We build vacuum equipment for makers of etch and coating tools. They want a magnetically levitated turbomolecular pump with its controller built on, because their tools have no rack space left.

1. Pump at least 2,000 L/s of nitrogen, measured with the inlet guarded so that a 3.5 mm ball cannot enter.
2. Reach 1e-9 mbar, against a backing pressure of up to 2 mbar.
3. Run continuously on chlorine, fluorinated gases, argon and nitrogen. No oil or grease in the vacuum, and four years between overhauls.
4. Work in any mounting position.
5. Bolt to an ISO-F 320 port: 425 mm flange, twelve 14 mm holes on a 395 mm circle. Exhaust to a KF40 line at the side. Take 20 to 50 sccm of purge nitrogen through KF10.
6. Cool with plant water of varying quality: 3 bar, 15 to 25 °C, up to 3 L/min, G1/4 female ports. No passage under 5 mm, or scale will block it.
7. Stay within 480 mm from flange face to lowest point, and 550 x 480 mm in plan, before the tool's own lines and plugs. At most 100 kg, with points for a hoist.
8. Run from 200 to 240 V single phase on a 10 A circuit, and reach full speed within 10 minutes.
9. Take the tool's plugs: one 37-way and two 9-way D-sub, and two M16 round plugs for valve and sensor.
10. Survive a mains failure at full speed.
11. If the rotor bursts or seizes, keep every fragment inside and pass the torque to the flange bolts.
12. Allow the inlet flange to be baked at 120 °C with the water on.
13. Volume: 1,500 a year.

We are a precision machining and clean-assembly firm with sheet-metal, welding and grinding shops. Outside suppliers offer castings, forgings, mouldings, extrusions, pressings, laminations, plating, windings and electronics.

The designer's answer:

**What the brief fixes**

The blades must move nearly as fast as nitrogen molecules, about 470 m/s at room temperature. A 304 mm rotor at 25,000 rpm (2,618 rad/s) gives 0.152 x 2,618 = 398 m/s at the tips. The open ring of the top row, radius 55 to 152 mm, is 631 cm². Nitrogen arrives at 11.8 L/s per cm², or 7,440 L/s, so the pump must keep 27% of it.

The rotating set comes to about 11 kg. On its side it puts an estimated 98 N on the upper radial magnet, which sizes the bearings. The other governing case is a seized rotor.

**1. Fold the spindle into the rotor**

The blades and drag skirt need 248 mm of height and the shaft alone 233 mm. End to end, with a 95 mm controller, they make 576 mm against 480 allowed. So the rotor is a bell, and the bearing column stands inside it.

**2. Put the controller underneath**

Beside the pump, a 352 x 320 mm box lying flat would reach far past the 550 mm allowed. Upright, it would have to hang below the base to leave the flange bolts free, as only 315 mm lies under the flange, and its leads would run round the outside. Underneath, it takes 95 mm of height, and the leads drop straight through the bottom cover. The flange face ends at 430 mm.

**3. Blades above, grooves below**

At 2 mbar a molecule travels only about 0.03 mm between collisions, so blades alone will not hold the backing pressure. Eight rotor rows and seven stator rows do the high-vacuum work. Below them a plain skirt drags gas down eight spiral grooves, 7 mm deep at the top and 3 mm at the exhaust end.

The skirt runs with a 1 mm gap. Its hoop stress is 2,760 x (0.1025 x 2,618)² = 199 MPa, which stretches it 0.28 mm on the radius; 100 K of heat adds 0.23 mm. Peak rotor stress is estimated at 238 MPa. Forged aluminium 7075-T6 would hold that cold, but 100 K of heat puts the rotor near 120 °C, where that temper goes on ageing and creeps, and within four years it could burst. The rotor is therefore forged from heat-resistant 2618A-T6, whose creep life at 238 MPa and 120 °C still has to be worked out.

**4. Split the stators, and make them two ways**

The rotor is one piece, so each stator row comes in halves from the sides. The five lower rows are stamped from 5052 sheet, 0.61 or 1.21 mm thick, with blades bent up in the die. The two upper rows need a blade 13 / sin 35° = 22.7 mm wide. At their root the pitch is 25 mm, and spoke, slit and bend would take about 6 of it. Those rows are milled from 6061 plate.

**5. Land before anything touches**

- Touchdown play is 0.15 mm a side and 0.2 mm axially.
- Magnet gaps are 0.4 mm, and axial blade gaps at least 1.5 mm.
- The hot skirt at full speed keeps about 0.3 mm even when the shaft has landed.

Dry hybrid ball bearings catch the shaft: one above, a pair below. A picked shim sets the float.

Each radial magnet has eight poles of 14 x 20 mm with 140 turns. At 2 A the gap holds 0.88 T, and a pole pair pulls 2 x 86 x cos 22.5° = 159 N. The cores are shrunk 0.09 mm into the aluminium column. That grip is gone after 0.09 / (100 x 11e-6) = 82 K of warming, so a pin also holds each core.

**6. Let heat and speed tighten the hub**

An aluminium hub around a steel shaft would loosen as it warms. The rotor instead has a 20 mm spigot, 0.03 mm oversize, in a socket in the 42CrMo4 shaft. Six screws draw it in, so no assembly force passes through the bearings.

**7. Clamp the stack, seal on the side**

The casing's shoulder clamps the stator stack, leaving 0.5 mm open at the seam. A face seal there would depend on the height of the whole stack. A radial O-ring does not: (3.55 - 2.76) / 3.55 = 22% squeeze. All O-rings are FKM.

Above the barrel the casing narrows to 352 mm, which leaves room for M12 nuts under the flange.

**8. Carry the crash across the seam**

A stop in 3 ms is estimated to give 49 kN m. Friction under twelve M8 screws at 12 kN each gives about 4. Twelve hardened 8 mm dowels therefore key the seam, at 49,000 / (12 x 0.1815) = 22.5 kN each, or 450 MPa in shear. The stainless barrel is 9 mm thick at its thinnest, with the spacer rings inside it.

**9. Water, purge and power**

- A stainless tube of 6 mm bore lies in the base outside the vacuum seal. Water reaches it from the controller's cold plate through one hose. A second pipe through the plate is a separate pass.
- Nitrogen enters the bearing room, rises through the column and flows down inside the bell, which keeps process gas off the coils.
- The motor gives 3 x 33 V x 8.5 A / 2,618 = 0.32 N m. After a mains failure it acts as a generator and feeds the bearings while the rotor slows.
- A cut-out on the cold plate opens the live conductor at 70 °C.

**How the pieces are made at 1,500 a year**

- Casing and spacers: turned from rolled rings, with open bores.
- Rotor: forged to a cup, turned, bladed on five axes, nickel plated, spun and balanced. The blades need cutter room between them.
- Base, column, drag stator: turned 6061, then milled or broached; nickel plated. The base is to be laser-marked "STAYS ONLY, NO LIFTING" at each of its three M12 holes; the marking isn't in the model yet.
- Cores and targets: stamped electrical steel, bonded and ground.
- Controller housing: gravity die cast A356 with 6 mm side walls at 2° draft, then milled and tapped.
- Lid, panels, clamps, retainers: laser cut from stock gauges.
- Bought: touchdown bearings, feedthrough, 96 V supply, mesh, hose, fittings, connectors, seals and screws.

**Order of assembly**

1. Bed the water loop in the base and press in the dowels.
2. Fit motor, magnets, bearings and sensors to the column. Add shaft, float shim, thrust disc, nut, lower magnet and memory board.
3. Screw the column and then the drag stator to the base. Lay on the casing seal.
4. Draw the rotor onto its balance marks, then close the bottom cover.
5. Lay stator halves and spacers from the bottom up. Lower the casing and screw it down.
6. Fit screen and ports.
7. Plug in the controller while it stands 130 mm low, screw it up, and connect the hose.

**Check against the brief**

No pump is released until the rotor's creep life has been worked out.

1. Speed: estimated 2,300 L/s through the screen (2,600 without); to be tested. Guard: met, 2.8 mm openings.
2. Ultimate and backing pressure: to be tested.
3. No oil or grease in the vacuum: met by dry bearings. Gas resistance: to be tested. Four years' running: not met while the creep life of 2618A is unknown, as the rotor could burst sooner; to be tested once it is known.
4. Any position: to be tested. On its side the upper magnet holds the rotor with about 1.6 A, but lifting it from the touchdown bearing takes about 2.1 A. The hottest magnet driver is then estimated at 137 °C of 150 allowed, too near to trust until measured.
5. Flange of 425 mm with twelve 14 mm holes on 395 mm, KF40 and KF10 ports: met. Purge protection: to be tested.
6. Water: G1/4 female ports met; narrowest passage 6 mm of 5 required, met. Cooling by 3 L/min at 25 °C and 3 bar: to be tested.
7. Size: 430 mm high of 480 allowed, about 490 x 425 mm in plan of 550 x 480, met; the hose sets the width. Mass 90 kg of 100, met. Points for a hoist: open. Long M12 eye bolts with nuts would fit the four flange holes that hold the cover, 430 - 240 = 190 mm above the estimated centre of mass, but they still have to be added to the design, rated for 90 kg at the slings' angle. The three M12 holes in the base sit 186 mm up, below it, so a pump hung from them can tip over; they are to be marked for stays only.
8. Supply: 1,200 W / 200 V = 6 A before losses and power factor. Efficiency times power factor must exceed 6 / 10 = 0.6, which isn't shown; the supply has to be specified with power-factor correction. Run-up is estimated at 8 minutes; to be tested.
9. Plugs: one 37-way and two 9-way D-subs and two M16 sockets, met. The serial ports are not isolated: the main board needs isolators unless the buyer, still to be asked, can do without.
10. Mains failure: to be tested. There is no spring, so the rotor drops into the touchdown bearings whenever power is gone. The speed at which it drops, and how many landings they last, must be worked out.
11. Burst and seizure: to be tested, once the strength of the dowels' holes and of the flange bolts, at 49,000 / (12 x 0.1975) = 20.7 kN each, has been checked.
12. Bake: to be tested, at the inlet flange only.
13. Volume: not shown. The processes suit it, but the five-axis hours for 1,500 x 270 = 405,000 rotor blades a year have yet to be reckoned.

design.py (build123d, millimetres) builds the pieces and their assembly, and ends with product, the parts list, where each made piece names the folder of its shop programs. Its other words: bodies: what moves as one, the first standing still; joins: how the copies of a body hold; joints: a tree, each at 0 in the pose drawn; after: joints that move first; loose: taken away before the rest moves; cables: drawn only; order: each copy with the way it comes from, and how far; show: about six seconds of the product at work; comes_out: pulls right out; yearly: how many are made in a year; spec: the ratings, loads, sizes and flows of such a product; harnesses: wires and cables with their ends, holds and runs, cut to length. Part 1 of 3:

FILE: design.py
"""Magnetically levitated turbomolecular pump with its controller underneath."""
from math import cos, dist, radians, sin, sqrt, tan

from build123d import *


UP, DOWN, RIGHT, LEFT, BACK, FRONT = (0, 0, 1), (0, 0, -1), (1, 0, 0), (-1, 0, 0), (0, 1, 0), (0, -1, 0)
ON, UNDER = (Align.CENTER, Align.CENTER, Align.MIN), (Align.CENTER, Align.CENTER, Align.MAX)
G14 = 13.16  # G1/4 pipe thread
THREADS = {3: (0.5, 2.5), 4: (0.7, 3.3), 5: (0.8, 4.2), 6: (1, 5), 8: (1.25, 6.8), 12: (1.25, 10.8), G14: (1.337, 11.8), 14: (1.5, 12.5)}  # pitch, core


def polar(r, angle, z=0):
    return (round(r * cos(radians(angle)), 12), round(r * sin(radians(angle)), 12), z)


def circle_of(n, r, z, start=0):
    return [polar(r, start + 360 * k / n, z) for k in range(n)]


def section(*corners, edge=0.4, datum=0):
    """Half section (r, z), anticlockwise. Square outside corners are broken by edge, or by a corner's third number."""
    points = []
    for a, b, c in zip(corners[-1:] + corners[:-1], corners, corners[1:] + corners[:1]):
        ways = [((p[0] - b[0]) / dist(p[:2], b[:2]), (p[1] - b[1]) / dist(p[:2], b[:2])) for p in (a, c)]
        square = b[0] > 0 and ways[0][1] * ways[1][0] - ways[0][0] * ways[1][1] > 0.99
        size = b[2] if len(b) > 2 else edge * square
        points += [(round(b[0] + size * u, 3), round(b[1] + size * v - datum, 3)) for u, v in ways[:2 if size else 1]]
    return points


def ring(inner, outer, height, edge=0.4):
    return section((inner, 0), (outer, 0), (outer, height), (inner, height), edge=edge)


def holes(places, along, d, depth, **more):
    return {"holes": places, "along": along, "d": d, "depth": depth, **more}


def tapped(places, along, size, length):
    pitch, core = THREADS[size]
    return holes(places, along, core, length + 3 * pitch, tap=size, tap_depth=length, pitch=pitch)


# ---- Heights over the floor, and the outside of the pump
Z_BASE, Z_PORTS, Z_BAND, Z_WATER, Z_SEAM, Z_INLET = 95, 131, 170, 204, 220, 430
Z_CASING = Z_SEAM + 0.5  # the casing's shoulder lands on the stator stack before the seam shuts
BARREL_R, NECK_R, WAIST_R, FOOT_R = 190, 176, 162, 173
FLANGE_R, FLANGE_T, INLET_R, INLET_BOLT_R, INLET_BOLT_A = 212.5, 20, 159, 197.5, 15  # ISO-F 320
COVER_T, COVER_EYE = 2, 13.5
EXHAUST_A, EXHAUST_SEAT, EXHAUST_L, NOTCH_W = 0, 152, 54, 84
PURGE_A, PURGE_SEAT, PURGE_L, PURGE_SHANK = -82, 161, 21, 20

# ---- Pumping stages, from the exhaust side up: 25,000 rpm gives 398 m/s at the tips, and about 2,600 L/s of nitrogen (2,300 through the screen)
TIP_R, WALL_R, RIM_R, STACK_R, AXIAL_GAP, STEP = 152, 153.5, 159, 164, 1.5, 3
LIP_R, GUIDE_R, SEAL_R = RIM_R + 0.08, STACK_R + 0.6, 165  # the casing's sealing bore passes well clear of the stack
SKIRT_R, SKIRT_GAP, Z_SKIRT, Z_BLADES = 106, 1, 158, 228  # speed and heat take half of the gap
ROWS = [  # rotor rows: root radius, height, blades, angle at the root and at the tip, thickness at the root
    (SKIRT_R, 6, 48, 22, 19, 1.2), (SKIRT_R, 6, 48, 25, 22, 1.2), (SKIRT_R, 6, 44, 27, 24, 1.2), (100, 8, 40, 34, 29, 1.4),
    (84, 10, 32, 38, 30, 1.6), (78, 13, 24, 42, 31, 1.8), (76, 16, 20, 44, 30, 2), (55, 22, 14, 48, 30, 2.5)]
STATORS = {"lower": (101.5, 7, 28, 27), "middle": (79.5, 11.5, 20, 34), "upper": (74.5, 13, 10, 35)}  # bore radius, height, blades a half, angle
STAGES = ["lower"] * 3 + ["middle"] * 2 + ["upper"] * 2
BLADE_T, INNER_RIM_R, STATOR_R, SPLIT = 1, 79.5, RIM_R - 0.2, 0.1
STAMPED = {"lower": (0.61, 1, 2, 0.8), "middle": (1.21, 1.5, 3, 1.5)}  # gauge, bend radius, spoke, slit
Z_ROWS, Z_STATORS = [Z_BLADES], []
for row, kind in zip(ROWS, STAGES):
    Z_STATORS.append(Z_ROWS[-1] + row[1] + AXIAL_GAP)
    Z_ROWS.append(Z_STATORS[-1] + STATORS[kind][1] + AXIAL_GAP)
Z_NOSE = Z_ROWS[-1] + ROWS[-1][1]
Z_SHOULDER = Z_NOSE + 3
Z_SCREEN, THROAT_R, SCREEN_R, SCREEN_T, RIBS, RIB_W = Z_INLET - 13, 150, INLET_R - 0.7, 4.76, 12, 3  # the ribs bear a hand or an inrush of air
MESH, MESH_WIRE, MESH_T = 25.4 / 8, 0.35, 0.8  # openings of 2.8 keep out splinters and screws

# ---- Spindle, for any mounting: a radial magnet pulls 159 N, and the rotor on its side puts 98 N on the upper one
MAGNET_GAP, TOUCH_GAP, FLOAT = 0.4, 0.15, 0.2  # the shaft lands in the ball bearings before any pole is touched
SHRINK, PRELOAD, CORE_FIT, SLIP = 0.02, 0.04, 0.045, 0.06  # on the radius
SPIGOT_R, SPIGOT_H, HUB_FIT = 10, 8, 0.015  # the rotor's spigot stands in the steel shaft, so that speed and heat tighten it
SHIM = 0.5  # both shims are picked to the bearing pair's true width: one clamps the outer rings, the other sets the float
COLUMN_R, CORE_R, MOTOR_R, WELL_R, CHANNEL_R, CHANNEL_W = 62, 50, 48, 70, 58, 12
SHAFT_R, TARGET_R, SLEEVE_R, MAGNET_R, DISC_R, DISC_T, YOKE_R, YOKE_H = 18, 24, 23.5, 22, 41, 8, 52, 20
COIL_IN, COIL_OUT, COIL_H = 27, 37, 14
CORE_H, POLE_W, BACK_R, MOTOR_H, TOOTH_W, SLOT_R, END_TURNS = 20, 14, 42, 30, 6, (26.5, 38.5), 12
TOP_BEARING, LOW_BEARING = (25, 36, 12), (12.5, 21, 9)  # 61910 and 71905: bore radius, outer radius, width
Z_COLUMN, Z_DISC, Z_YOKE_TOP, Z_CORES, Z_MOTOR, Z_CAP, Z_HUB = 140, 129.4, 166, (186, 280), 228, 323, 348
Z_LOW_YOKE, Z_TOP_YOKE = Z_DISC - MAGNET_GAP - YOKE_H, Z_DISC + DISC_T + MAGNET_GAP
Z_PAIR_TOP = Z_YOKE_TOP - SHIM
Z_PAIR = Z_PAIR_TOP - 2 * LOW_BEARING[2]
PIN_A, PIN_D, PIN_L, PIN_IN = 22.5, 4, 14, 2.5  # a pin keeps each core in place, however hot the column gets
Z_SHAFT, Z_NUT, HUB_T, SEAT_R, RETAINER_T, CAP_T, YOKE_FLANGE, COLUMN_FLANGE = 115, 107.6, 24, 10, 3.04, 6, 8, 12
SENSOR_SLEEVE_H, SHAFT_SLEEVE_H, NUT_FLATS = 14, 20, 19
PCB_T, POST_H, POST_R, LEAD_R, PAD_R = 1.6, 6, 42, 54.5, 59
Z_TERMINALS = Z_LOW_YOKE - POST_H - PCB_T
Z_SENSORS = (Z_YOKE_TOP + POST_H, Z_CAP - STEP - POST_H)
PROBE_W, PROBE_T, PROBE_R, NUT_PROBES = 6, 4, TARGET_R + 0.6, [(0, 0), (0, -13.5)]  # sensor coils; under the nut, for height and speed
LEADS = {"upper magnet": 0, "motor": 60, "lower magnet": 120, "upper sensor": 180, "upper coil": 230, "lower coil": 250, "lower sensor": 300, "thermistor": 240}  # angles
PINNED = [(CORE_R, PIN_A + LEADS["lower magnet"], Z_CORES[0] + CORE_H / 2), (MOTOR_R, PIN_A, Z_MOTOR + MOTOR_H / 2),
          (CORE_R, PIN_A + LEADS["upper magnet"], Z_CORES[1] + CORE_H / 2)]
FEED_Y, FEED_PITCH, FEED_L, FEED_PIN_D, FEED_EYE, BOTTOM_T = 30, 4, 26, 1.3, 2, 10
Z_PLUG, PLUG_L = Z_BASE - FEED_L, 10
FEED_PINS = [((k % 6 - 2.5) * FEED_PITCH, (k // 6 - 2.5) * FEED_PITCH) for k in range(36)]
COIL_NETS, PHASES = [f"M{k}{end}" for k in range(1, 11) for end in "AB"], ["PH_U", "PH_V", "PH_W"]
PICKUPS = ["X1", "Y1", "X2", "Y2", "Z", "TACH"]
SIGNALS = ["T_MOTOR", "TEMP", "+3V3", "SDA", "SCL", "GND", "EXC", *PICKUPS]
FEED_NETS = COIL_NETS[:3] + PHASES[::-1] + COIL_NETS[3:] + SIGNALS  # a row of quiet lines lies between the power pins and the pick-ups
LEAD_NETS = {"upper magnet": COIL_NETS[:8], "motor": PHASES, "lower magnet": COIL_NETS[8:16], "upper sensor": ["EXC", "X1", "Y1", "GND"],
             "upper coil": COIL_NETS[16:18], "lower coil": COIL_NETS[18:], "lower sensor": ["EXC", "X2", "Y2", "GND"], "thermistor": ["T_MOTOR", "GND"]}
Z_DRAG, DRAG_R, DRAG_T, DRAG_FLANGE, GROOVE_R, GROOVES, GROOVE_A, GROOVE_TWIST = 216, 138, 10, 4, SKIRT_R + 8, 8, 36, 100
GROOVE_TAPER = 4  # shallower toward the exhaust, to build pressure

# ---- Controller
BOX_W, BOX_D, CORNER, REAR_CORNER, DRAFT, WALL, FRONT_WALL, FLOOR, SHEET_T = 352, 320, 8, 92, 2, 6, 11, 6, 1.9
BOX_H = Z_BASE - SHEET_T
Y_SEAT = -BOX_D / 2 + 4
Y_PANEL = Y_SEAT - SHEET_T
PANELS = {"power": (-155, -38, 8, 72), "signal": (-26, 150, 8, 88)}  # left, right, bottom, top
PANEL_SCREWS = {"power": [(x, z) for x in (-151, -42) for z in (12, 68)], "signal": [(x, z) for x in (-22, 34, 90, 146) for z in (12, 84)]}
BREAKER, MAINS, BLANK, BLANK_PITCH = (-133, 35), (-92, 37), (-60, 36), 26
DSUBS = [(42, 61, 63.5), (15, 32, 25), (68, 32, 25)]  # x, z, pitch of the jack screws
SOCKETS, LAMPS = [(101, 34), (128, 34)], [(x, 61) for x in (97, 114, 131)]
PANEL_WIRES = {"Remote socket-1": {1: "START", 2: "RESET", 3: "IN_COM", 9: "NORMAL", 10: "ALARM", 11: "OUT_COM"},
               "Serial socket-1": {2: "TXD", 3: "RXD", 5: "GND"}, "Serial socket-2": {7: "RS_A", 8: "RS_B", 5: "GND"},
               "Valve socket-1": {1: "VALVE_FEED", 2: "VALVE"}, "Sensor socket-1": {1: "PROBE", 2: "GND"},
               **{f"Lamp-{k}": {1: f"LAMP{k}", 2: "GND"} for k in (1, 2, 3)}}  # pin: net
PANEL_NETS = [net for pins in PANEL_WIRES.values() for net in pins.values()]
LID_LIP, LID_DROP = (-168, -38), 15
LID_SCREWS = [(s * x, y, BOX_H) for s in (-1, 1) for x, y in ((165, -142), (60, 149))]
PILLARS = circle_of(3, 133, 0, 15)
PIPE_YS, Z_PIPES, PIPE_D, PIPE_END = (-99, -50), 75.5, 9.525, 192  # 3/8 tube
COLD_L, COLD_W, COLD_T, Z_COLD, Y_COLD = 270, 76, 16, 64, sum(PIPE_YS) / 2
COLD_POSTS = [(x, Y_COLD, Z_COLD) for x in (-125, 125)]
SUPPLY, X_SUPPLY, SUPPLY_SCREWS = (176, 76, 40), -12, [(x, y) for x in (-80, 80) for y in (-12, 12)]
X_BRAKE, BRAKE_PITCH = 92, 30
CLAMP_XS, CLAMP_W, CLAMP_T = (-112, 112), 16, 4.76
CLAMP_SCREWS = [y - Y_COLD + s * 8.5 for y in PIPE_YS for s in (-1, 1)]
CUTOUT_AT, CUTOUT_PITCH, CUTOUT_H = (-118, PIPE_YS[1] + 9, Z_COLD), 24, 11
CUTOUT_SCREWS = [(CUTOUT_AT[0] + s * CUTOUT_PITCH / 2, CUTOUT_AT[1]) for s in (-1, 1)]
LUG_AT, LUG_T = (126, CUTOUT_AT[1]), 0.8  # the cold plate's thermistor
BOARD, Y_BOARD, X_BOARD, Z_BOARD = (180, 150), 50, 10, 14
BOARD_HOLES = [(-85, -70), (-22, -70), (32, -70), (85, -70), (-80, -23), (-24, -23), (20, 20), (85, -10), (8, -22), (-52, 37), (-85, 70), (27, 70)]
BOARD_POSTS = [(X_BOARD + x, Y_BOARD + y, Z_BOARD) for x, y in BOARD_HOLES]
EARTHS = [(-62, -126, Z_BOARD), (-50, -100, Z_BOARD), (-80, -96, Z_BOARD)]  # for mains inlet, power panel and supply
EARTH_STUD = (-72, 57)  # flush in the power panel
GAP_PAD, GAP_PAD_AT = (34, 68, Z_BOARD - FLOOR + 0.8), (X_BOARD + 61, Y_BOARD - 12, FLOOR)  # squeezed under the inverter
LOOP_R, LOOP_D, LOOP_FROM, LOOP_TO, SOCKET_L = 171, 8, -15, 319, 4  # cooling tube in the base
BLOCK, BLOCK_H, BLOCK_FACE, BOND = 24, 2 * (Z_SEAM - Z_WATER), 189.5, 0.4

# ---- Sections of the round pieces, and their holes
BASE_H, CASING_H = Z_SEAM - Z_BASE, Z_INLET - Z_CASING
CASING_SCREWS, DRAG_SCREWS, COLUMN_SCREWS, BOTTOM_SCREWS = (12, 181.5), (6, 146), (6, 79), (6, 85)  # count, radius
HUB_SCREWS, END_SCREWS, YOKE_SCREWS, TOP_RETAINER, LOW_RETAINER, SCREEN_SCREWS = (6, 18), (6, 56.5), (6, 47.2), (6, 41.5), (6, 27), (6, (THROAT_R + SCREEN_R) / 2)
DOWEL_D, DOWEL_L, DOWEL_IN = 8, 36, 21  # twelve dowels take the torque of a rotor crash across the seam
DOWELS = [p[:2] for start in (12, 52) for p in circle_of(6, CASING_SCREWS[1], 0, start)]
STAY_ANGLES, Z_STAYS = (17, 107, 227), 186  # M12 for stays to the frame only: they lie below the centre of mass, so a pump hung from them can tip over
CASING = section(
    (SEAL_R + 0.06, Z_CASING, 1.5), (BARREL_R, Z_CASING), (BARREL_R, 328), (NECK_R, 349), (NECK_R, Z_INLET - FLANGE_T),
    (FLANGE_R, Z_INLET - FLANGE_T, 0.8), (FLANGE_R, Z_INLET, 0.8), (INLET_R, Z_INLET), (INLET_R, Z_SCREEN), (THROAT_R, Z_SCREEN),
    (THROAT_R, Z_SHOULDER), (GUIDE_R, Z_SHOULDER), (GUIDE_R, 348), (181, 323), (181, 262), (SEAL_R + 0.06, 245), datum=Z_CASING)
CASING_HOLES = [holes(circle_of(12, INLET_BOLT_R, CASING_H, INLET_BOLT_A), DOWN, 14, FLANGE_T + 1),
                tapped(circle_of(*SCREEN_SCREWS, Z_SCREEN - Z_CASING), DOWN, 3, 7) | {"depth": Z_SCREEN - Z_SHOULDER + 1},  # through, to trap no air
                tapped(circle_of(*CASING_SCREWS, 0, 2), UP, 8, 17), holes([(x, y, 0) for x, y in DOWELS], UP, DOWEL_D + 0.2, DOWEL_L - DOWEL_IN + 1)]
Z_SEAL = Z_SEAM + 6.7
BASE = section(
    (WELL_R, Z_BASE), (150, Z_BASE), (150, 100), (FOOT_R, 100), (FOOT_R, 108), (WAIST_R, 113), (WAIST_R, Z_BAND), (188, Z_BAND), (188, 183),
    (BARREL_R, 185), (BARREL_R, Z_SEAM), (SEAL_R, Z_SEAM), (SEAL_R, Z_SEAL - 2.15), (SEAL_R - 2.7, Z_SEAL - 2.15), (SEAL_R - 2.7, Z_SEAL + 2.15),
    (SEAL_R, Z_SEAL + 2.15), (SEAL_R, Z_STATORS[0] - STEP), (RIM_R, Z_STATORS[0] - STEP), (RIM_R, Z_STATORS[0]), (WALL_R, Z_STATORS[0]), (WALL_R, Z_DRAG),
    (DRAG_R, Z_DRAG), (DRAG_R, Z_COLUMN), (WELL_R, Z_COLUMN), datum=Z_BASE)
PORT_Z = Z_PORTS - Z_BASE
EXHAUST_SCREWS = circle_of(4, 31.5, 0, 45)
BASE_HOLES = [holes(circle_of(*CASING_SCREWS, BASE_H, 2), DOWN, 9, Z_SEAM - Z_BAND + 1), tapped(circle_of(*DRAG_SCREWS, Z_DRAG - Z_BASE, 25), DOWN, 5, 10),
              tapped(circle_of(*COLUMN_SCREWS, Z_COLUMN - Z_BASE, 10), DOWN, 8, 16), tapped(circle_of(*BOTTOM_SCREWS, 0), UP, 5, 10), tapped(PILLARS, UP, 8, 20),
              holes([polar(EXHAUST_SEAT, EXHAUST_A, PORT_Z)], polar(-1, EXHAUST_A), 40, 56, counterbore=(46, 10.5), countersink=48),
              tapped([tuple(Vector(EXHAUST_SEAT, y, PORT_Z + z).rotate(Axis.Z, EXHAUST_A)) for y, z, _ in EXHAUST_SCREWS], polar(-1, EXHAUST_A), 4, 9.5),
              holes([polar(PURGE_SEAT + 2, PURGE_A, PORT_Z)], polar(-1, PURGE_A), 8, 96, counterbore=(25, 2)),
              tapped([polar(PURGE_SEAT, PURGE_A, PORT_Z)], polar(-1, PURGE_A), 14, PURGE_SHANK + 3) | {"counterbore": (19, 1.5)},
              holes([(x, y, BASE_H) for x, y in DOWELS], DOWN, DOWEL_D, DOWEL_IN + 2, ream=True, angle=180),
              *[holes([polar(BARREL_R, a, Z_STAYS - Z_BASE)], polar(-1, a), 10.2, 33, tap=12, tap_depth=27, counterbore=(30, 3)) for a in STAY_ANGLES]]
BELL_R, Z_EAVES = COLUMN_R + 3, Z_HUB - 12
hub_side = [(SKIRT_R, Z_SKIRT)]
for k, (row, z) in enumerate(zip(ROWS, Z_ROWS)):
    hub_side += [(max(row[0], hub_side[-1][0]), z), (row[0], z + row[1])]
    if k < len(STAGES):
        neck = STATORS[STAGES[k]][0] - AXIAL_GAP
        hub_side += [(neck, z + row[1]), (neck, Z_ROWS[k + 1])]
ROTOR = section((SKIRT_R - 7, Z_SKIRT), *dict.fromkeys(hub_side), (34, Z_NOSE, 1), (34, Z_HUB + HUB_T, 3), (0, Z_HUB + HUB_T), (0, Z_HUB - SPIGOT_H),
                (SPIGOT_R + HUB_FIT, Z_HUB - SPIGOT_H), (SPIGOT_R + HUB_FIT, Z_HUB), (50, Z_HUB), (BELL_R, Z_EAVES), (BELL_R, 268), (88, 240), (88, 230),
                (SKIRT_R - 6, 212), (SKIRT_R - 6, Z_SKIRT + 9), (SKIRT_R - 7, Z_SKIRT + 8), edge=0, datum=Z_SKIRT)  # the band in the skirt's foot is stock for balancing
ROTOR_HOLES = [holes(circle_of(*HUB_SCREWS, Z_HUB + HUB_T - Z_SKIRT), DOWN, 6.6, HUB_T + 1),
               tapped(circle_of(6, 24, Z_HUB + HUB_T - Z_SKIRT, 30), DOWN, 6, HUB_T + 2) | {"counterbore": (6.6, HUB_T / 2)}]  # for jacking and trim screws
DRAG_H = Z_DRAG + DRAG_T - Z_SKIRT
DRAG = section((SKIRT_R + SKIRT_GAP, Z_SKIRT, 0), (DRAG_R - 0.1, Z_SKIRT), (DRAG_R - 0.1, Z_DRAG), (153, Z_DRAG), (153, Z_DRAG + DRAG_FLANGE),
               (GROOVE_R + 5, Z_DRAG + DRAG_FLANGE), (GROOVE_R + 5, Z_DRAG + DRAG_T), (SKIRT_R + SKIRT_GAP, Z_DRAG + DRAG_T, 0), datum=Z_SKIRT)
DRAG_HOLES = [holes(circle_of(*DRAG_SCREWS, Z_DRAG + DRAG_FLANGE - Z_SKIRT, 25), DOWN, 5.5, DRAG_FLANGE + 1)]
COLUMN = section(
    (COLUMN_R, Z_COLUMN - 4), (WELL_R - SLIP, Z_COLUMN - 4), (WELL_R - SLIP, Z_COLUMN), (88, Z_COLUMN), (88, Z_COLUMN + COLUMN_FLANGE),
    (WELL_R, Z_COLUMN + COLUMN_FLANGE), (WELL_R, 180), (COLUMN_R, 188), (COLUMN_R, Z_CAP), (CORE_R, Z_CAP), (CORE_R, Z_CORES[1]), (46, Z_CORES[1]),
    (46, Z_MOTOR + MOTOR_H), (MOTOR_R, Z_MOTOR + MOTOR_H), (MOTOR_R, Z_CORES[0] + CORE_H), (CORE_R, Z_CORES[0] + CORE_H), (CORE_R, Z_YOKE_TOP),
    (COLUMN_R, Z_YOKE_TOP), datum=Z_COLUMN)
COLUMN_HOLES = [holes(circle_of(*COLUMN_SCREWS, 0, 10), UP, 9, COLUMN_FLANGE + 1), tapped(circle_of(*END_SCREWS, Z_YOKE_TOP - Z_COLUMN, 30), UP, 4, 10),
                tapped(circle_of(*END_SCREWS, Z_CAP - Z_COLUMN, 30), DOWN, 4, 12),
                *[holes([polar(COLUMN_R, a, z - Z_COLUMN)], polar(-1, a), PIN_D, COLUMN_R - r + 1) for r, a, z in PINNED]]
CORE_HOLE, MOTOR_HOLE = [holes([polar(r + CORE_FIT, PIN_A, h / 2)], polar(-1, PIN_A), PIN_D + 0.2, PIN_IN + 0.5, angle=118)
                         for r, h in ((CORE_R, CORE_H), (MOTOR_R, MOTOR_H))]
TOP_JOURNAL, LOW_JOURNAL = TOP_BEARING[0] - TOUCH_GAP, LOW_BEARING[0] - TOUCH_GAP
Z_SLEEVES = (Z_CORES[0] - 1 - SENSOR_SLEEVE_H, Z_CORES[1] + CORE_H + 1)
SHAFT = section(
    (0, Z_SHAFT), (6, Z_SHAFT, 1), (6, 127), (5, 127), (5, 130), (SEAT_R - 0.01, 130), (SEAT_R - 0.01, Z_PAIR - FLOAT + SHIM), (LOW_JOURNAL, Z_PAIR - FLOAT + SHIM),
    (LOW_JOURNAL, Z_PAIR_TOP + FLOAT), (15, Z_PAIR_TOP + FLOAT), (15, Z_SLEEVES[0] - 1), (SHAFT_R + SHRINK, Z_SLEEVES[0] - 1, 1),
    (SHAFT_R + SHRINK, Z_SLEEVES[1] + SENSOR_SLEEVE_H), (TOP_JOURNAL, Z_SLEEVES[1] + SENSOR_SLEEVE_H), (TOP_JOURNAL, Z_HUB - 8, 1), (28, Z_HUB - 8), (28, Z_HUB),
    (SPIGOT_R, Z_HUB, 0.8), (SPIGOT_R, Z_HUB - SPIGOT_H - 3), (0, Z_HUB - SPIGOT_H - 3), datum=Z_SHAFT)
SHAFT_HOLES = [tapped(circle_of(*HUB_SCREWS, Z_HUB - Z_SHAFT), DOWN, 6, 13),
               *[holes([(0, s * TOP_JOURNAL, Z_HUB - SPIGOT_H - 1.5 - Z_SHAFT)], (0, -s, 0), 2, 15.5) for s in (-1, 1)]]  # they vent the spigot's seat
DISC = section((SEAT_R, 0), (DISC_R, 0), (DISC_R, DISC_T), (15, DISC_T), (15, Z_PAIR - FLOAT - Z_DISC), (SEAT_R, Z_PAIR - FLOAT - Z_DISC))
NUT_H = Z_DISC - Z_NUT
NUT, NUT_HOLES = ring(0, 14, NUT_H), [tapped([(0, 0, NUT_H)], DOWN, 12, 16.5) | {"depth": 18.5}]
YOKE_TOP, LEAD_Z = Z_YOKE_TOP - Z_TOP_YOKE, 8
LOW_YOKE = ring(SHAFT_R, YOKE_R, YOKE_H)
LOW_YOKE_HOLES = [holes(circle_of(*YOKE_SCREWS, YOKE_H, 30), DOWN, 4.5, YOKE_H + 1), tapped(circle_of(3, POST_R, 0), UP, 3, 6)]
TOP_YOKE = section((SHAFT_R, 0), (YOKE_R, 0), (YOKE_R, YOKE_TOP - YOKE_FLANGE), (COLUMN_R - SLIP, YOKE_TOP - YOKE_FLANGE), (COLUMN_R - SLIP, YOKE_TOP),
                   (LOW_BEARING[1], YOKE_TOP), (LOW_BEARING[1], Z_PAIR - Z_TOP_YOKE), (SHAFT_R, Z_PAIR - Z_TOP_YOKE))
TOP_YOKE_HOLES = [holes(circle_of(*END_SCREWS, YOKE_TOP, 30), DOWN, 4.5, YOKE_FLANGE + 1), tapped(circle_of(*YOKE_SCREWS, 0, 30), UP, 4, 8),
                  tapped(circle_of(3, POST_R, YOKE_TOP) + circle_of(*LOW_RETAINER, YOKE_TOP, 30), DOWN, 3, 6)]
LEAD_HOLES = {name: holes([polar(YOKE_R, LEADS[name], z)], polar(-1, LEADS[name]), 4, 17) for name, z in (("upper coil", LEAD_Z), ("lower coil", YOKE_H - LEAD_Z))}
YOKE_RING = ring(DISC_R + 1.5, YOKE_R, DISC_T + 2 * MAGNET_GAP)
YOKE_RING_HOLES = [holes(circle_of(*YOKE_SCREWS, 0, 30), UP, 4.5, DISC_T + 2)]
CAP = section((33, -STEP), (CORE_R - 0.02, -STEP), (CORE_R - 0.02, 0), (COLUMN_R, 0), (COLUMN_R, CAP_T), (47, CAP_T), (47, TOP_BEARING[2]),
              (TOP_BEARING[1], TOP_BEARING[2]), (TOP_BEARING[1], 0), (33, 0))
CAP_HOLES = [holes(circle_of(*END_SCREWS, CAP_T, 30), DOWN, 4.5, CAP_T + 1), tapped(circle_of(*TOP_RETAINER, TOP_BEARING[2], 30), DOWN, 3, 6),
             tapped(circle_of(3, POST_R, -STEP), UP, 3, 6)]
SHAFT_SLEEVE = ring(SHAFT_R, SLEEVE_R, SHAFT_SLEEVE_H)
MAGNET_SLEEVE = ring(MAGNET_R - PRELOAD, SLEEVE_R, MOTOR_H + 2, edge=0.2)
BOTTOM, BOTTOM_GROOVE = ring(0, 92, BOTTOM_T), (73, 77, 2.3)
BOTTOM_HOLES = [holes(circle_of(*BOTTOM_SCREWS, 0), UP, 5.5, BOTTOM_T + 1, counterbore=(10, 6))]
FEED_D, FEED_FLAT, FEED_PLAY = 36, 16.5, 0.1  # the flat takes the jam nut's torque


def kf_end(outer, recess, tube, bore, z):
    """The clamp flange of ISO 2861, from its neck round to its bore."""
    return (tube, z - 3 - (outer - tube) * tan(radians(15))), (outer, z - 3), (outer, z, 0.2), (recess, z, 0.2), (recess, z - 2.5), (bore, z - 2.5, 0.2)


EXHAUST_T, EXHAUST_FLATS = 8, 59  # the flats pass under a casing screw's head
EXHAUST = section((19, -10), (22.95, -10), (22.95, -7, 0), (21.1, -7), (21.1, -3.6), (22.95, -3.6, 0), (22.95, 0), (35, 0), (35, EXHAUST_T), (22, EXHAUST_T),
                  *kf_end(27.5, 20.6, 22, 19, EXHAUST_L))  # KF40
EXHAUST_HOLES = [holes(EXHAUST_SCREWS, UP, 4.5, EXHAUST_T + 1)]
PURGE = section((4, -PURGE_SHANK, 0), (7, -PURGE_SHANK, 1), (7, -4.5, 0), (6, -4.5), (6, -1.5), (7, -1.5, 0), (7, 0), (12, 0), (12, 5, 0), (7, 5), *kf_end(15, 6.1, 7, 4, PURGE_L))  # KF10
PURGE_FLATS = 22
BLOCK_HOLES = [tapped([(0, BLOCK / 2, 0)], LEFT, G14, 12), holes([(0, BLOCK / 2, 0)], LEFT, 8, 20.5),
               holes([(LOOP_R - BLOCK_FACE, 0, 0)], BACK, LOOP_D + 0.1, SOCKET_L), holes([(LOOP_R - BLOCK_FACE, 0, 0)], BACK, 6.5, BLOCK / 2 + 1)]
HOUSING_HOLES = [holes(PILLARS, UP, 9, BOX_H + 1, counterbore=(14, 9)), tapped(LID_SCREWS, DOWN, 4, 10), tapped(COLD_POSTS, DOWN, 5, 11),
                 tapped(BOARD_POSTS, DOWN, 3, 8), tapped(EARTHS, DOWN, 4, 9),
                 tapped([(x, Y_SEAT, z) for side in PANEL_SCREWS.values() for x, z in side], BACK, 3, 12),
                 *[holes([(s * BOX_W / 2, y, Z_PIPES) for y in PIPE_YS], (-s, 0, 0), 10, 10) for s in (-1, 1)],
                 tapped([(x, y, 0) for x, y, _ in LID_SCREWS], UP, 8, 16)]  # for legs or a jack
COLD_HOLES = [holes([(x, 0, COLD_T) for x, _, _ in COLD_POSTS], DOWN, 5.5, COLD_T + 1), holes([(X_SUPPLY + x, y, COLD_T) for x, y in SUPPLY_SCREWS], DOWN, 4.5, COLD_T + 1),
              tapped([(X_BRAKE, s * BRAKE_PITCH / 2, 0) for s in (-1, 1)], UP, 4, 10), tapped([(x, y - Y_COLD, 0) for x, y in (*CUTOUT_SCREWS, LUG_AT)], UP, 3, 7),
              tapped([(x, y, COLD_T) for x in CLAMP_XS for y in CLAMP_SCREWS], DOWN, 4, 9)]


def spacer_section(k):
    """The ring over stator row k: it presses on the row's rim, and its lip centres on the ring below."""
    rim = STATORS["upper"][1] if STAGES[k] == "upper" else STAMPED[STAGES[k]][0]
    top = (Z_STATORS + [Z_SHOULDER])[k + 1] - Z_STATORS[k]
    return section((LIP_R, 0.5 - STEP), (STACK_R, 0.5 - STEP), (STACK_R, top - STEP), (RIM_R, top - STEP), (RIM_R, top), (WALL_R, top),
                   (WALL_R, rim), (LIP_R, rim))


def rounded(left, right, bottom, top, r, inset=0):
    return [(left + inset, bottom + inset, r), (right - inset, bottom + inset, r), (right - inset, top - inset, r), (left + inset, top - inset, r)]


def turned_by(corners, angle, side=1):
    c, s = cos(radians(angle)), sin(radians(angle))
    return [(x * c - side * y * s, x * s + side * y * c, *r) for x, y, *r in corners][::side]


BLOCK_POCKETS = [turned_by(rounded(BLOCK_FACE - BLOCK - BOND, 200, -BOND, BLOCK + BOND, 3.2), a, side) for a, side in ((LOOP_TO, 1), (LOOP_FROM, -1))]
NOTCH = turned_by(rounded(EXHAUST_SEAT, 200, -NOTCH_W / 2, NOTCH_W / 2, 6.5), EXHAUST_A)
LOOP_BED = [(r, BASE_H - z) for r, z in ring(LOOP_R - LOOP_D / 2 - 0.2, LOOP_R + LOOP_D / 2 + 0.2, (BLOCK_H + LOOP_D) / 2, edge=0)]
NOTCH_H = Z_BAND - Z_BASE
WIRE_NOTCHES = [turned_by(rounded(YOKE_R, 72, -8, 8, 3.5), a) for a in range(0, 360, 60)]
PANEL_SEATS = [rounded(*size, 3.3, -0.3) for size in PANELS.values()]
WINDOWS = [rounded(*size, 5, 8) for size in PANELS.values()]


# ---- Features
def revolved(points, mode=Mode.ADD):
    with BuildSketch(Plane.XZ) as sketch:
        Polygon(*points, align=None)
    revolve(sketch.sketch, Axis.Z, mode=mode)


def outlines(shapes, plane=Plane.XY):
    """Faces from lists of corners (x, y, radius)."""
    with BuildSketch(plane) as sketch:
        for corners in shapes:
            with BuildLine():
                FilletPolyline(*[p[:2] for p in corners], radius=corners[0][2], close=True)
            make_face()
    return sketch.sketch


def drill(*patterns):
    for h in patterns:
        r, depth = h["d"] / 2, h["depth"]
        steps = [h["counterbore"]] if "counterbore" in h else []
        steps += [(h["tap"], h["tap_depth"])] if "tap" in h else []
        with BuildPart(mode=Mode.PRIVATE) as cutter:
            revolved([(0, -depth - (r / tan(radians(h.get("angle", 140) / 2)) if r < 13 else 0)), (r, -depth), (r, 0), (0, 0)])
            for d, length in steps:
                Cylinder(d / 2, length, align=UNDER)
            if "countersink" in h:
                Cone(0, h["countersink"] / 2, h["countersink"] / 2, align=UNDER)
        with Locations(*[Plane(p, z_dir=-Vector(h["along"])) for p in h["holes"]]):
            add(cutter.part, mode=Mode.SUBTRACT)


def make_round(points, patterns=()):
    with BuildPart() as piece:
        revolved(points)
        drill(*patterns)
    return piece.part


def make_blade(root, tip, height, angles, thickness, reach):
    """One blade along +x, lofted from root to tip and trimmed at radius reach. A positive angle leans its top toward +y."""
    with BuildPart() as blade:
        for x, angle, t in zip((root, tip), angles, (thickness, BLADE_T)):
            lean, half = height / 2 / tan(radians(angle)), t / 2 / abs(sin(radians(angle)))
            with BuildSketch(Plane.YZ.offset(x)):
                Polygon((-lean - half, 0), (-lean + half, 0), (lean + half, height), (lean - half, height), align=None)
        loft(ruled=True)
        Cylinder(reach, 3 * height, rotation=(0, 0, 180), mode=Mode.INTERSECT)
    return blade.part


# ---- Pump body
def make_casing():
    return make_round(CASING, CASING_HOLES)


def make_base():
    with BuildPart() as base:
        revolved(BASE)
        revolved(LOOP_BED, Mode.SUBTRACT)  # outside the casing's seal, so that no water can reach the vacuum
        extrude(outlines(BLOCK_POCKETS, Plane.XY.offset(BASE_H)), BLOCK_H, dir=DOWN, mode=Mode.SUBTRACT)
        extrude(outlines([NOTCH]), NOTCH_H, dir=UP, mode=Mode.SUBTRACT)
        drill(*BASE_HOLES)
    return base.part


def make_inlet_cover():
    with BuildPart() as cover:
        Cylinder(FLANGE_R, COVER_T, align=ON)
        with PolarLocations(INLET_BOLT_R, 4, INLET_BOLT_A):
            Hole(COVER_EYE / 2)
    return cover.part


def make_inlet_screen():
    """The spoked frame under the mesh."""
    with BuildPart() as screen:
        with BuildSketch():
            for outer, inner in ((SCREEN_R, THROAT_R), (90, 90 - RIB_W)):
                Circle(outer)
                Circle(inner, mode=Mode.SUBTRACT)
            Circle(20)
            with PolarLocations(0, RIBS // 2, angular_range=180):
                Rectangle(2 * THROAT_R + 2, RIB_W)
            with Locations(*circle_of(*SCREEN_SCREWS, 0)):
                Circle(1.7, mode=Mode.SUBTRACT)
        extrude(amount=SCREEN_T)
    return screen.part


def make_exhaust_port():
    with BuildPart() as port:
        revolved(EXHAUST)
        Box(EXHAUST_FLATS, 80, 3 * EXHAUST_L, mode=Mode.INTERSECT)
        drill(*EXHAUST_HOLES)
    return port.part


def make_purge_port():
    with BuildPart() as port:
        revolved(PURGE)
        with GridLocations(PURGE_FLATS + 4, 0, 2, 1):
            Box(4, 20, 5, align=ON, mode=Mode.SUBTRACT)
    return port.part


def feed_hole():
    with BuildSketch() as hole:
        Circle(FEED_D / 2 + 0.3)
        split(bisect_by=Plane.YZ.offset(-FEED_FLAT - FEED_PLAY))
        fillet([v for v in hole.vertices() if v.X < 0], 4)
    return Pos(Y=FEED_Y) * hole.sketch


def make_bottom_cover():
    hole = feed_hole()
    with BuildPart() as cover:
        revolved(BOTTOM)
        revolved([(r, BOTTOM_T - z) for r, z in ring(*BOTTOM_GROOVE, edge=0)], Mode.SUBTRACT)
        extrude(hole, BOTTOM_T, dir=UP, mode=Mode.SUBTRACT)
        drill(*BOTTOM_HOLES)
    return cover.part


def make_water_block():
    with BuildPart() as block:
        extrude(outlines([rounded(-BLOCK, 0, 0, BLOCK, 2)]), BLOCK_H / 2, both=True)
        drill(*BLOCK_HOLES)
    return block.part


def make_cooling_tube():
    with BuildPart() as tube:
        with BuildLine():
            hoop = CenterArc((0, 0), LOOP_R, 0, LOOP_TO - LOOP_FROM)
            Line((LOOP_R, -SOCKET_L), hoop @ 0)
            Line(hoop @ 1, hoop @ 1 + (hoop % 1) * SOCKET_L)
        with BuildSketch(Plane((LOOP_R, -SOCKET_L, 0), z_dir=BACK)):
            Circle(LOOP_D / 2)
            Circle(LOOP_D / 2 - 1, mode=Mode.SUBTRACT)
        sweep()
    return tube.part


# ---- Pumping stages
def make_rotor():
    blades = [make_blade(root - 2, TIP_R + 1, height, angles, t, TIP_R) for root, height, _, *angles, t in ROWS]
    with BuildPart() as rotor:
        revolved(ROTOR)
        drill(*ROTOR_HOLES)
        for blade, row, z in zip(blades, ROWS, Z_ROWS):
            with Locations((0, 0, z - Z_SKIRT)), PolarLocations(0, row[2]):
                add(blade, clean=False)
    return rotor.part


def make_upper_stator():
    """Half a milled row: blades between two rims, leaning against the rotor's."""
    bore, height, count, angle = STATORS["upper"]
    blade = make_blade(bore + 1, RIM_R, height, (-angle, -angle), BLADE_T, RIM_R - 2)
    with BuildPart() as stator:
        revolved(ring(bore, INNER_RIM_R, height, edge=0))
        revolved(ring(WALL_R, STATOR_R, height, edge=0))
        with PolarLocations(0, count, 90 / count, 180):
            add(blade)
        split(bisect_by=Plane.ZX.offset(SPLIT))
    return stator.part


def flaps(kind):
    """Of a stamped row: the spokes' angles, the length of a bend, and a blade's root and tip as (radius, width)."""
    (bore, _, count, angle), (gauge, radius, spoke, slit) = STATORS[kind], STAMPED[kind]
    bend = radians(angle) * (radius + 0.43 * gauge)
    ends = [(x, x * tan(radians(180 / count)) - spoke - slit - bend - 0.6) for x in (bore + 5.5, WALL_R - 2)]
    return [(k + 0.92) * 180 / count for k in range(count)], bend, ends


def flap_window(kind):
    _, bend, ((root, narrow), (tip, wide)) = flaps(kind)
    slit = STAMPED[kind][3]
    return [(root - slit, 0), (root - slit, -bend - narrow - slit), (tip + slit, -bend - wide - slit - 0.1), (tip + slit, 0)]


def make_stamped_stator(kind):
    """Half a stamped row: each blade is cut free on three sides and bent up along its spoke."""
    (bore, _, _, angle), (gauge, radius, _, _) = STATORS[kind], STAMPED[kind]
    spokes, _, ((root, narrow), (tip, wide)) = flaps(kind)
    fold = Axis((0, 0, radius + gauge), LEFT)
    with BuildPart() as flap:
        with BuildSketch(Plane.XZ), Locations((root, 0)):
            Rectangle(tip - root, gauge, align=Align.MIN)
        revolve(axis=fold, revolution_arc=angle)
        with BuildSketch(Plane(Pos(fold.position) * Rot(X=-angle) * Pos(-fold.position))):
            Polygon((root, 0), (root, -narrow), (tip, -wide), (tip, 0), align=None)
        extrude(amount=gauge)
    with BuildSketch() as window:
        Polygon(*flap_window(kind), align=None)
    with BuildPart() as stator:
        with BuildSketch():
            Circle(STATOR_R)
            Circle(bore, mode=Mode.SUBTRACT)
            split(bisect_by=Plane.ZX.offset(SPLIT))
            with Locations(*[Rot(Z=a) for a in spokes]):
                add(window.sketch, mode=Mode.SUBTRACT)
        extrude(amount=gauge)
        with Locations(*[Rot(Z=a) for a in spokes]):
            add(flap.part)
    return stator.part


def make_spacer(k):
    return make_round(spacer_section(k))


def make_drag_stator():
    inner, outer = SKIRT_R - 2, GROOVE_R + 3
    with BuildSketch() as land:
        Polygon(*[polar(r, a)[:2] for r, a in ((inner, GROOVE_A), (outer, GROOVE_A), (outer, 360 / GROOVES), (inner, 360 / GROOVES))], align=None)
    spiral = Solid.extrude_linear_with_rotation(land.face(), (0, 0, 0), (0, 0, DRAG_H), -GROOVE_TWIST)  # left hand: the skirt drags gas down
    with BuildPart() as stator:
        revolved(DRAG)
        Cone(GROOVE_R - GROOVE_TAPER, GROOVE_R, DRAG_H, align=ON, mode=Mode.SUBTRACT)
        with PolarLocations(0, GROOVES, 4):
            add(spiral)
        Hole(SKIRT_R + SKIRT_GAP)
        drill(*DRAG_HOLES)
    return stator.part


# ---- Spindle
def make_column():
    with BuildPart() as column:
        revolved(COLUMN)
        with PolarLocations(0, 3):
            Box(2 * CHANNEL_R, CHANNEL_W, Z_CAP - Z_COLUMN, align=ON, mode=Mode.SUBTRACT)  # six channels for leads and purge gas
        drill(*COLUMN_HOLES)
    return column.part


def make_shaft():
    return make_round(SHAFT, SHAFT_HOLES)


def make_thrust_disc():
    return make_round(DISC)


def make_shaft_nut():
    """Its end is the axial sensor's target, and its two flats give the speed pulses."""
    with BuildPart() as nut:
        revolved(NUT)
        Box(NUT_FLATS, 40, 60, mode=Mode.INTERSECT)
        drill(*NUT_HOLES)
    return nut.part


def make_lower_yoke():
    with BuildPart() as yoke:
        revolved(LOW_YOKE)
        revolved([(r, z + YOKE_H - COIL_H) for r, z in ring(COIL_IN, COIL_OUT, COIL_H, edge=0)], Mode.SUBTRACT)
        drill(*LOW_YOKE_HOLES, LEAD_HOLES["lower coil"])
    return yoke.part


def make_upper_yoke():
    with BuildPart() as yoke:
        revolved(TOP_YOKE)
        revolved(ring(COIL_IN, COIL_OUT, COIL_H, edge=0), Mode.SUBTRACT)
        extrude(outlines(WIRE_NOTCHES, Plane.XY.offset(YOKE_TOP)), YOKE_FLANGE, dir=DOWN, mode=Mode.SUBTRACT)
        drill(*TOP_YOKE_HOLES, LEAD_HOLES["upper coil"])
    return yoke.part


def make_yoke_ring():
    return make_round(YOKE_RING, YOKE_RING_HOLES)


def make_axial_coil():
    return make_round(ring(COIL_IN + 0.3, COIL_OUT - 0.3, COIL_H - 1, edge=0))


def make_bearing_cap():
    return make_round(CAP, CAP_HOLES)


def make_retainer(bearing, screws):
    with BuildPart() as retainer:
        Cylinder(screws[1] + 5.5, RETAINER_T, align=ON)
        Hole(bearing[1] - 2.5)
        with Locations(*circle_of(*screws, 0, 30)):
            Hole(1.7)
    return retainer.part


def make_radial_core(stock=0):
    with BuildPart() as core:
        with BuildSketch():
            Circle(CORE_R + CORE_FIT + stock)
            Circle(BACK_R, mode=Mode.SUBTRACT)
            with PolarLocations(33, 8, 22.5):
                Rectangle(22, POLE_W)
            Circle(TARGET_R + MAGNET_GAP - stock, mode=Mode.SUBTRACT)
        extrude(amount=CORE_H)
        if not stock:
            drill(CORE_HOLE)
    return core.part


def make_radial_winding():
    """Eight pole coils, in series by pairs, with their leads laced into a ring."""
    with BuildPart() as coil:
        with BuildSketch(Plane.YZ.offset(27)), Locations((0, CORE_H / 2)):
            RectangleRounded(POLE_W + 8, CORE_H + 10, 4)
            Rectangle(POLE_W + 0.2, CORE_H + 0.2, mode=Mode.SUBTRACT)
        extrude(amount=13)
    with BuildPart() as winding:
        with PolarLocations(0, 8, 22.5):
            add(coil.part)
        revolved([(36, -7), (41, -7), (41, -4), (36, -4)])
    return winding.part


def motor_slots(liner=0):
    with BuildSketch() as slots:
        Circle(SLOT_R[1] - liner)
        Circle(SLOT_R[0] + liner, mode=Mode.SUBTRACT)
        with PolarLocations(32, 12, 15):
            Rectangle(20, TOOTH_W + 2 * liner, mode=Mode.SUBTRACT)
    return slots.sketch


def make_motor_core(stock=0):
    slots = motor_slots()
    with BuildPart() as core:
        with BuildSketch():
            Circle(MOTOR_R + CORE_FIT + stock)
            Circle(SLEEVE_R + 1 - stock, mode=Mode.SUBTRACT)
            add(slots, mode=Mode.SUBTRACT)
            with PolarLocations(25.5, 12):
                Rectangle(4, 2.5, mode=Mode.SUBTRACT)
        extrude(amount=MOTOR_H)
        if not stock:
            drill(MOTOR_HOLE)
    return core.part


def make_motor_winding():
    slots = motor_slots(liner=0.1)
    with BuildPart() as winding:
        extrude(Pos(Z=-1) * slots, MOTOR_H + 2)
        for z in (-END_TURNS, MOTOR_H + 1):
            revolved([(r, h + z) for r, h in ring(25.8, 41, END_TURNS - 1)])
    return winding.part


def make_target(stock=0):
    return make_round(ring(SHAFT_R - stock, TARGET_R + stock, CORE_H + 2, edge=0))


def make_sensor_sleeve(stock=0):
    return make_round(ring(SHAFT_R - stock, TARGET_R + stock, SENSOR_SLEEVE_H, edge=0))


def make_sensor_board():
    with BuildPart() as board:
        with BuildSketch():
            Circle(47)
            Rectangle(CHANNEL_R - 0.6, CHANNEL_W - 1.6, align=(Align.MIN, Align.CENTER))
            fillet([v for v in vertices() if v.Y], 1)
            Circle(TOP_BEARING[0] + 0.3, mode=Mode.SUBTRACT)
            with PolarLocations(POST_R, 3, 60):
                Circle(1.6, mode=Mode.SUBTRACT)
        extrude(amount=PCB_T)
    return board.part


def make_memory_board():
    with BuildPart() as board:
        Cylinder(WELL_R - 3, PCB_T, align=ON)
        with PolarLocations(POST_R, 3):
            Hole(1.6)
        with Locations((0, FEED_Y)), Locations(*FEED_PINS):
            Hole(FEED_EYE / 2)
    return board.part


# ---- Controller
def box_outline(inset=0, front=0):
    x, y, near, rear = BOX_W / 2 - inset, BOX_D / 2 - inset, -BOX_D / 2 + front, REAR_CORNER - 0.6 * inset
    return [(CORNER - x, near), (x - CORNER, near), (x, near + CORNER), (x, y - rear), (x - rear, y), (rear - x, y), (-x, y - rear), (-x, near + CORNER)]


def make_drafted(outline, bottom, stock, radius):
    with BuildPart() as block:
        with BuildSketch(Plane.XY.offset(bottom)):
            Polygon(*outline, align=None)
        extrude(amount=BOX_H + stock - bottom)
        draft(block.faces().filter_by(Axis.Z, reverse=True), Plane.XY.offset(BOX_H), -DRAFT)
        fillet(block.edges().filter_by_position(Axis.Z, -1, BOX_H - 5), radius)
    return block.part


def make_housing_casting(stock=0):
    """The tub as cast, with stock on the rim and on the tops of its posts."""
    slope = tan(radians(DRAFT / 2))
    outside, room = make_drafted(box_outline(), 0, stock, 3), make_drafted(box_outline(WALL, FRONT_WALL), FLOOR, stock, 3)
    with BuildPart() as tub:
        add(outside)
        add(room, mode=Mode.SUBTRACT)
        for places, r in (([(x, y, BOX_H) for x, y, _ in PILLARS], 8), (COLD_POSTS, 6), (BOARD_POSTS, 3.5), (EARTHS, 6)):
            height = places[0][2] + stock - FLOOR
            with Locations(*[(x, y, FLOOR) for x, y, _ in places]):
                Cone(r + (height - stock) * slope, r - stock * slope, height, align=ON)
        fillet([e for e in tub.edges().filter_by_position(Axis.Z, FLOOR - 0.1, FLOOR + 0.1) if e.is_closed], 2)
        with Locations(*[(x, y, FLOOR) for x, y, _ in LID_SCREWS]):
            Cone(7.5, 6 - stock * 1.5 / (BOX_H - FLOOR), BOX_H + stock - FLOOR, align=ON)
    return tub.part


def make_housing():
    casting = make_housing_casting()
    with BuildPart() as housing:
        add(casting)
        extrude(outlines(PANEL_SEATS, Plane.XZ.offset(-Y_SEAT)), 10, dir=FRONT, mode=Mode.SUBTRACT)
        extrude(outlines(WINDOWS, Plane.XZ.offset(-Y_SEAT)), FRONT_WALL, dir=BACK, mode=Mode.SUBTRACT)
        drill(*HOUSING_HOLES)
    return housing.part


LID_R, LID_EYE, LID_SETBACK = 2, 96, 5


def lid_top():
    with BuildSketch() as top:
        Polygon(*box_outline(0, LID_SETBACK), align=None)
        with Locations((LID_LIP[0], -BOX_D / 2)):
            Rectangle(LID_LIP[1] - LID_LIP[0], LID_SETBACK, align=Align.MIN)
        Circle(LID_EYE, mode=Mode.SUBTRACT)
        for places, r in ((PILLARS, 4.5), (LID_SCREWS, 2.25)):
            with Locations(*[p[:2] for p in places]):
                Circle(r, mode=Mode.SUBTRACT)
    return top.sketch


def make_lid():
    """A drip lip is folded down over the power panel."""
    top = lid_top()
    with BuildPart() as lid:
        extrude(top, SHEET_T)
        revolve(lid.faces().sort_by(Axis.Y)[0], Axis((0, -BOX_D / 2, -LID_R), RIGHT), 90)
        extrude(lid.faces().sort_by(Axis.Z)[0], LID_DROP - LID_R, dir=DOWN)
    return lid.part


BREAKER_CUT, MAINS_PITCH, SOCKET_D = (20, 32), 30, 16


def make_power_panel():
    with BuildPart() as panel:
        extrude(outlines([rounded(*PANELS["power"], 3)]), SHEET_T, dir=UP)
        with Locations(*PANEL_SCREWS["power"]):
            Hole(1.7)
        with Locations(EARTH_STUD):
            Hole(2)
        with Locations(BREAKER):
            Box(BREAKER_CUT[0] + 0.2, BREAKER_CUT[1] + 0.2, 10, mode=Mode.SUBTRACT)
        for place, r, pitch in ((MAINS, 11, MAINS_PITCH), (BLANK, 8, BLANK_PITCH)):
            with Locations(place):
                Hole(r)
                with GridLocations(0, pitch, 1, 2):
                    Hole(1.7)
    return panel.part


def make_signal_panel():
    with BuildPart() as panel:
        extrude(outlines([rounded(*PANELS["signal"], 3)]), SHEET_T, dir=UP)
        with BuildSketch():
            for x, z, pitch in DSUBS:
                with Locations((x, z)):
                    RectangleRounded(pitch - 4.5, 11.4, 1)  # passes the rear shell of IEC 60807
                    SlotCenterToCenter(pitch, 3.2)
            for places, d in ((PANEL_SCREWS["signal"], 3.4), (SOCKETS, SOCKET_D + 0.2), (LAMPS, 6.2)):
                with Locations(*places):
                    Circle(d / 2)
        extrude(amount=SHEET_T, mode=Mode.SUBTRACT)
    return panel.part


def make_blank_plate():
    with BuildPart() as plate:
        with BuildSketch():
            RectangleRounded(22, BLANK_PITCH + 12, 8)
            with GridLocations(0, BLANK_PITCH, 1, 2):
                Circle(1.7, mode=Mode.SUBTRACT)
        extrude(amount=SHEET_T)
    return plate.part


def make_cold_plate():
    with BuildPart() as plate:
        Box(COLD_L, COLD_W, COLD_T, align=ON)
        with BuildSketch(Plane.YZ), Locations(*[(y - Y_COLD, Z_PIPES - Z_COLD + 5) for y in PIPE_YS]):
            SlotCenterToCenter(10, PIPE_D, rotation=90)
        extrude(amount=COLD_L, both=True, mode=Mode.SUBTRACT)
        drill(*COLD_HOLES)
    return plate.part


def make_pipe_clamp():
    """Presses both pipes into their beds, on heat-conducting paste."""
    with BuildPart() as clamp:
        with BuildSketch():
            RectangleRounded(CLAMP_W, COLD_W + 6, 3)
            with Locations(*[(0, y) for y in CLAMP_SCREWS]):
                Circle(2.4, mode=Mode.SUBTRACT)
        extrude(amount=CLAMP_T)
    return clamp.part


def make_water_pipe():
    return make_round(ring(PIPE_D / 2 - 1, PIPE_D / 2, 2 * PIPE_END, edge=0))


def make_main_board():
    with BuildPart() as board:
        with BuildSketch():
            RectangleRounded(*BOARD, 3)
            with Locations(*BOARD_HOLES):
                Circle(1.6, mode=Mode.SUBTRACT)
        extrude(amount=PCB_T)
    return board.part


# ---- Bought parts
def hexagon(flats, start, length, plane=Plane.XY, mode=Mode.ADD):
    with BuildSketch(plane.offset(start)) as sketch:
        RegularPolygon(flats / 2, 6, major_radius=False)
    extrude(sketch.sketch, length, mode=mode)


def make_cap_screw(d, length, vent=0):
    head, key = {3: (5.5, 2.5), 4: (7, 3), 5: (8.5, 4), 6: (10, 5), 8: (13, 6), 12: (18, 10)}[d]
    with BuildPart() as screw:
        revolved(section((vent / 2, -length, 0), (d / 2, -length), (d / 2, 0), (head / 2, 0, 0), (head / 2, d, d / 10), (vent / 2, d, 0)))
        hexagon(key, 0.45 * d, d, mode=Mode.SUBTRACT)
    return screw.part


def make_button_screw(length):
    with BuildPart() as screw:
        revolved(section((0, -length), (1.5, -length), (1.5, 0), (2.85, 0, 0), (2.85, 0.3), (2.4, 1), (1.3, 1.65), (0, 1.65)))
        hexagon(2, 0.6, 2, mode=Mode.SUBTRACT)
    return screw.part

def make_nut(d, flats, height):
    with BuildPart() as nut:
        hexagon(flats, 0, height)
        revolved(section((d / 2, 0, 0), (0.6 * flats, 0), (0.6 * flats, height), (d / 2, height, 0), edge=min(0.09 * flats, 0.4 * height)), Mode.INTERSECT)
    return nut.part


def make_o_ring(bore, cord):
    with BuildPart() as seal:
        Torus((bore + cord) / 2, cord / 2)
    return seal.part


def make_dust_cap(r, bead):
    return make_round([(0, 0), (r, 0), (r, -3.1), (r - bead, -3.3), (r, -7), (r + 1.5, -7), (r + 1.5, 1.2), (0, 1.2)])


def make_bearing(bore, outer, width):
    a, b = bore + 3, outer - 3.2
    return make_round(section((bore, 0, 0.5), (a, 0), (a, 1), (b, 1), (b, 0), (outer, 0, 0.5), (outer, width, 0.5), (b, width), (b, width - 1),
                              (a, width - 1), (a, width), (bore, width, 0.5), edge=0))


def make_feedthrough():
    with BuildPart() as plug:
        revolved([(0, -FEED_L), (FEED_D / 2, -FEED_L), (FEED_D / 2, 0), (19.7, 0), (19.7, 1.5), (22.3, 1.5), (22.3, 0), (24, 0), (24, 2.8), (0, 2.8)])
        with Locations((-FEED_FLAT - 2, 0)):
            Box(4, FEED_D, FEED_L, align=UNDER, mode=Mode.SUBTRACT)
        with Locations((0, 0, -FEED_L - 5)), Locations(*FEED_PINS):
            Cylinder(FEED_PIN_D / 2, FEED_L + 17, align=ON)
    return plug.part


def make_feed_socket():
    with BuildPart() as socket:
        Box(6 * FEED_PITCH + 1, 6 * FEED_PITCH + 1, 4.5, align=ON)
        with Locations(*FEED_PINS):
            Hole(FEED_PIN_D / 2)
    return socket.part


def make_pump_plug():
    with BuildPart() as plug:
        revolved(section((0, -PLUG_L), (17, -PLUG_L), (17, -3), (21, -3), (21, 8), (FEED_D / 2, 8), (FEED_D / 2, 0), (0, 0)))
        with Locations(*FEED_PINS):
            Hole(FEED_PIN_D / 2, 6)
    return plug.part
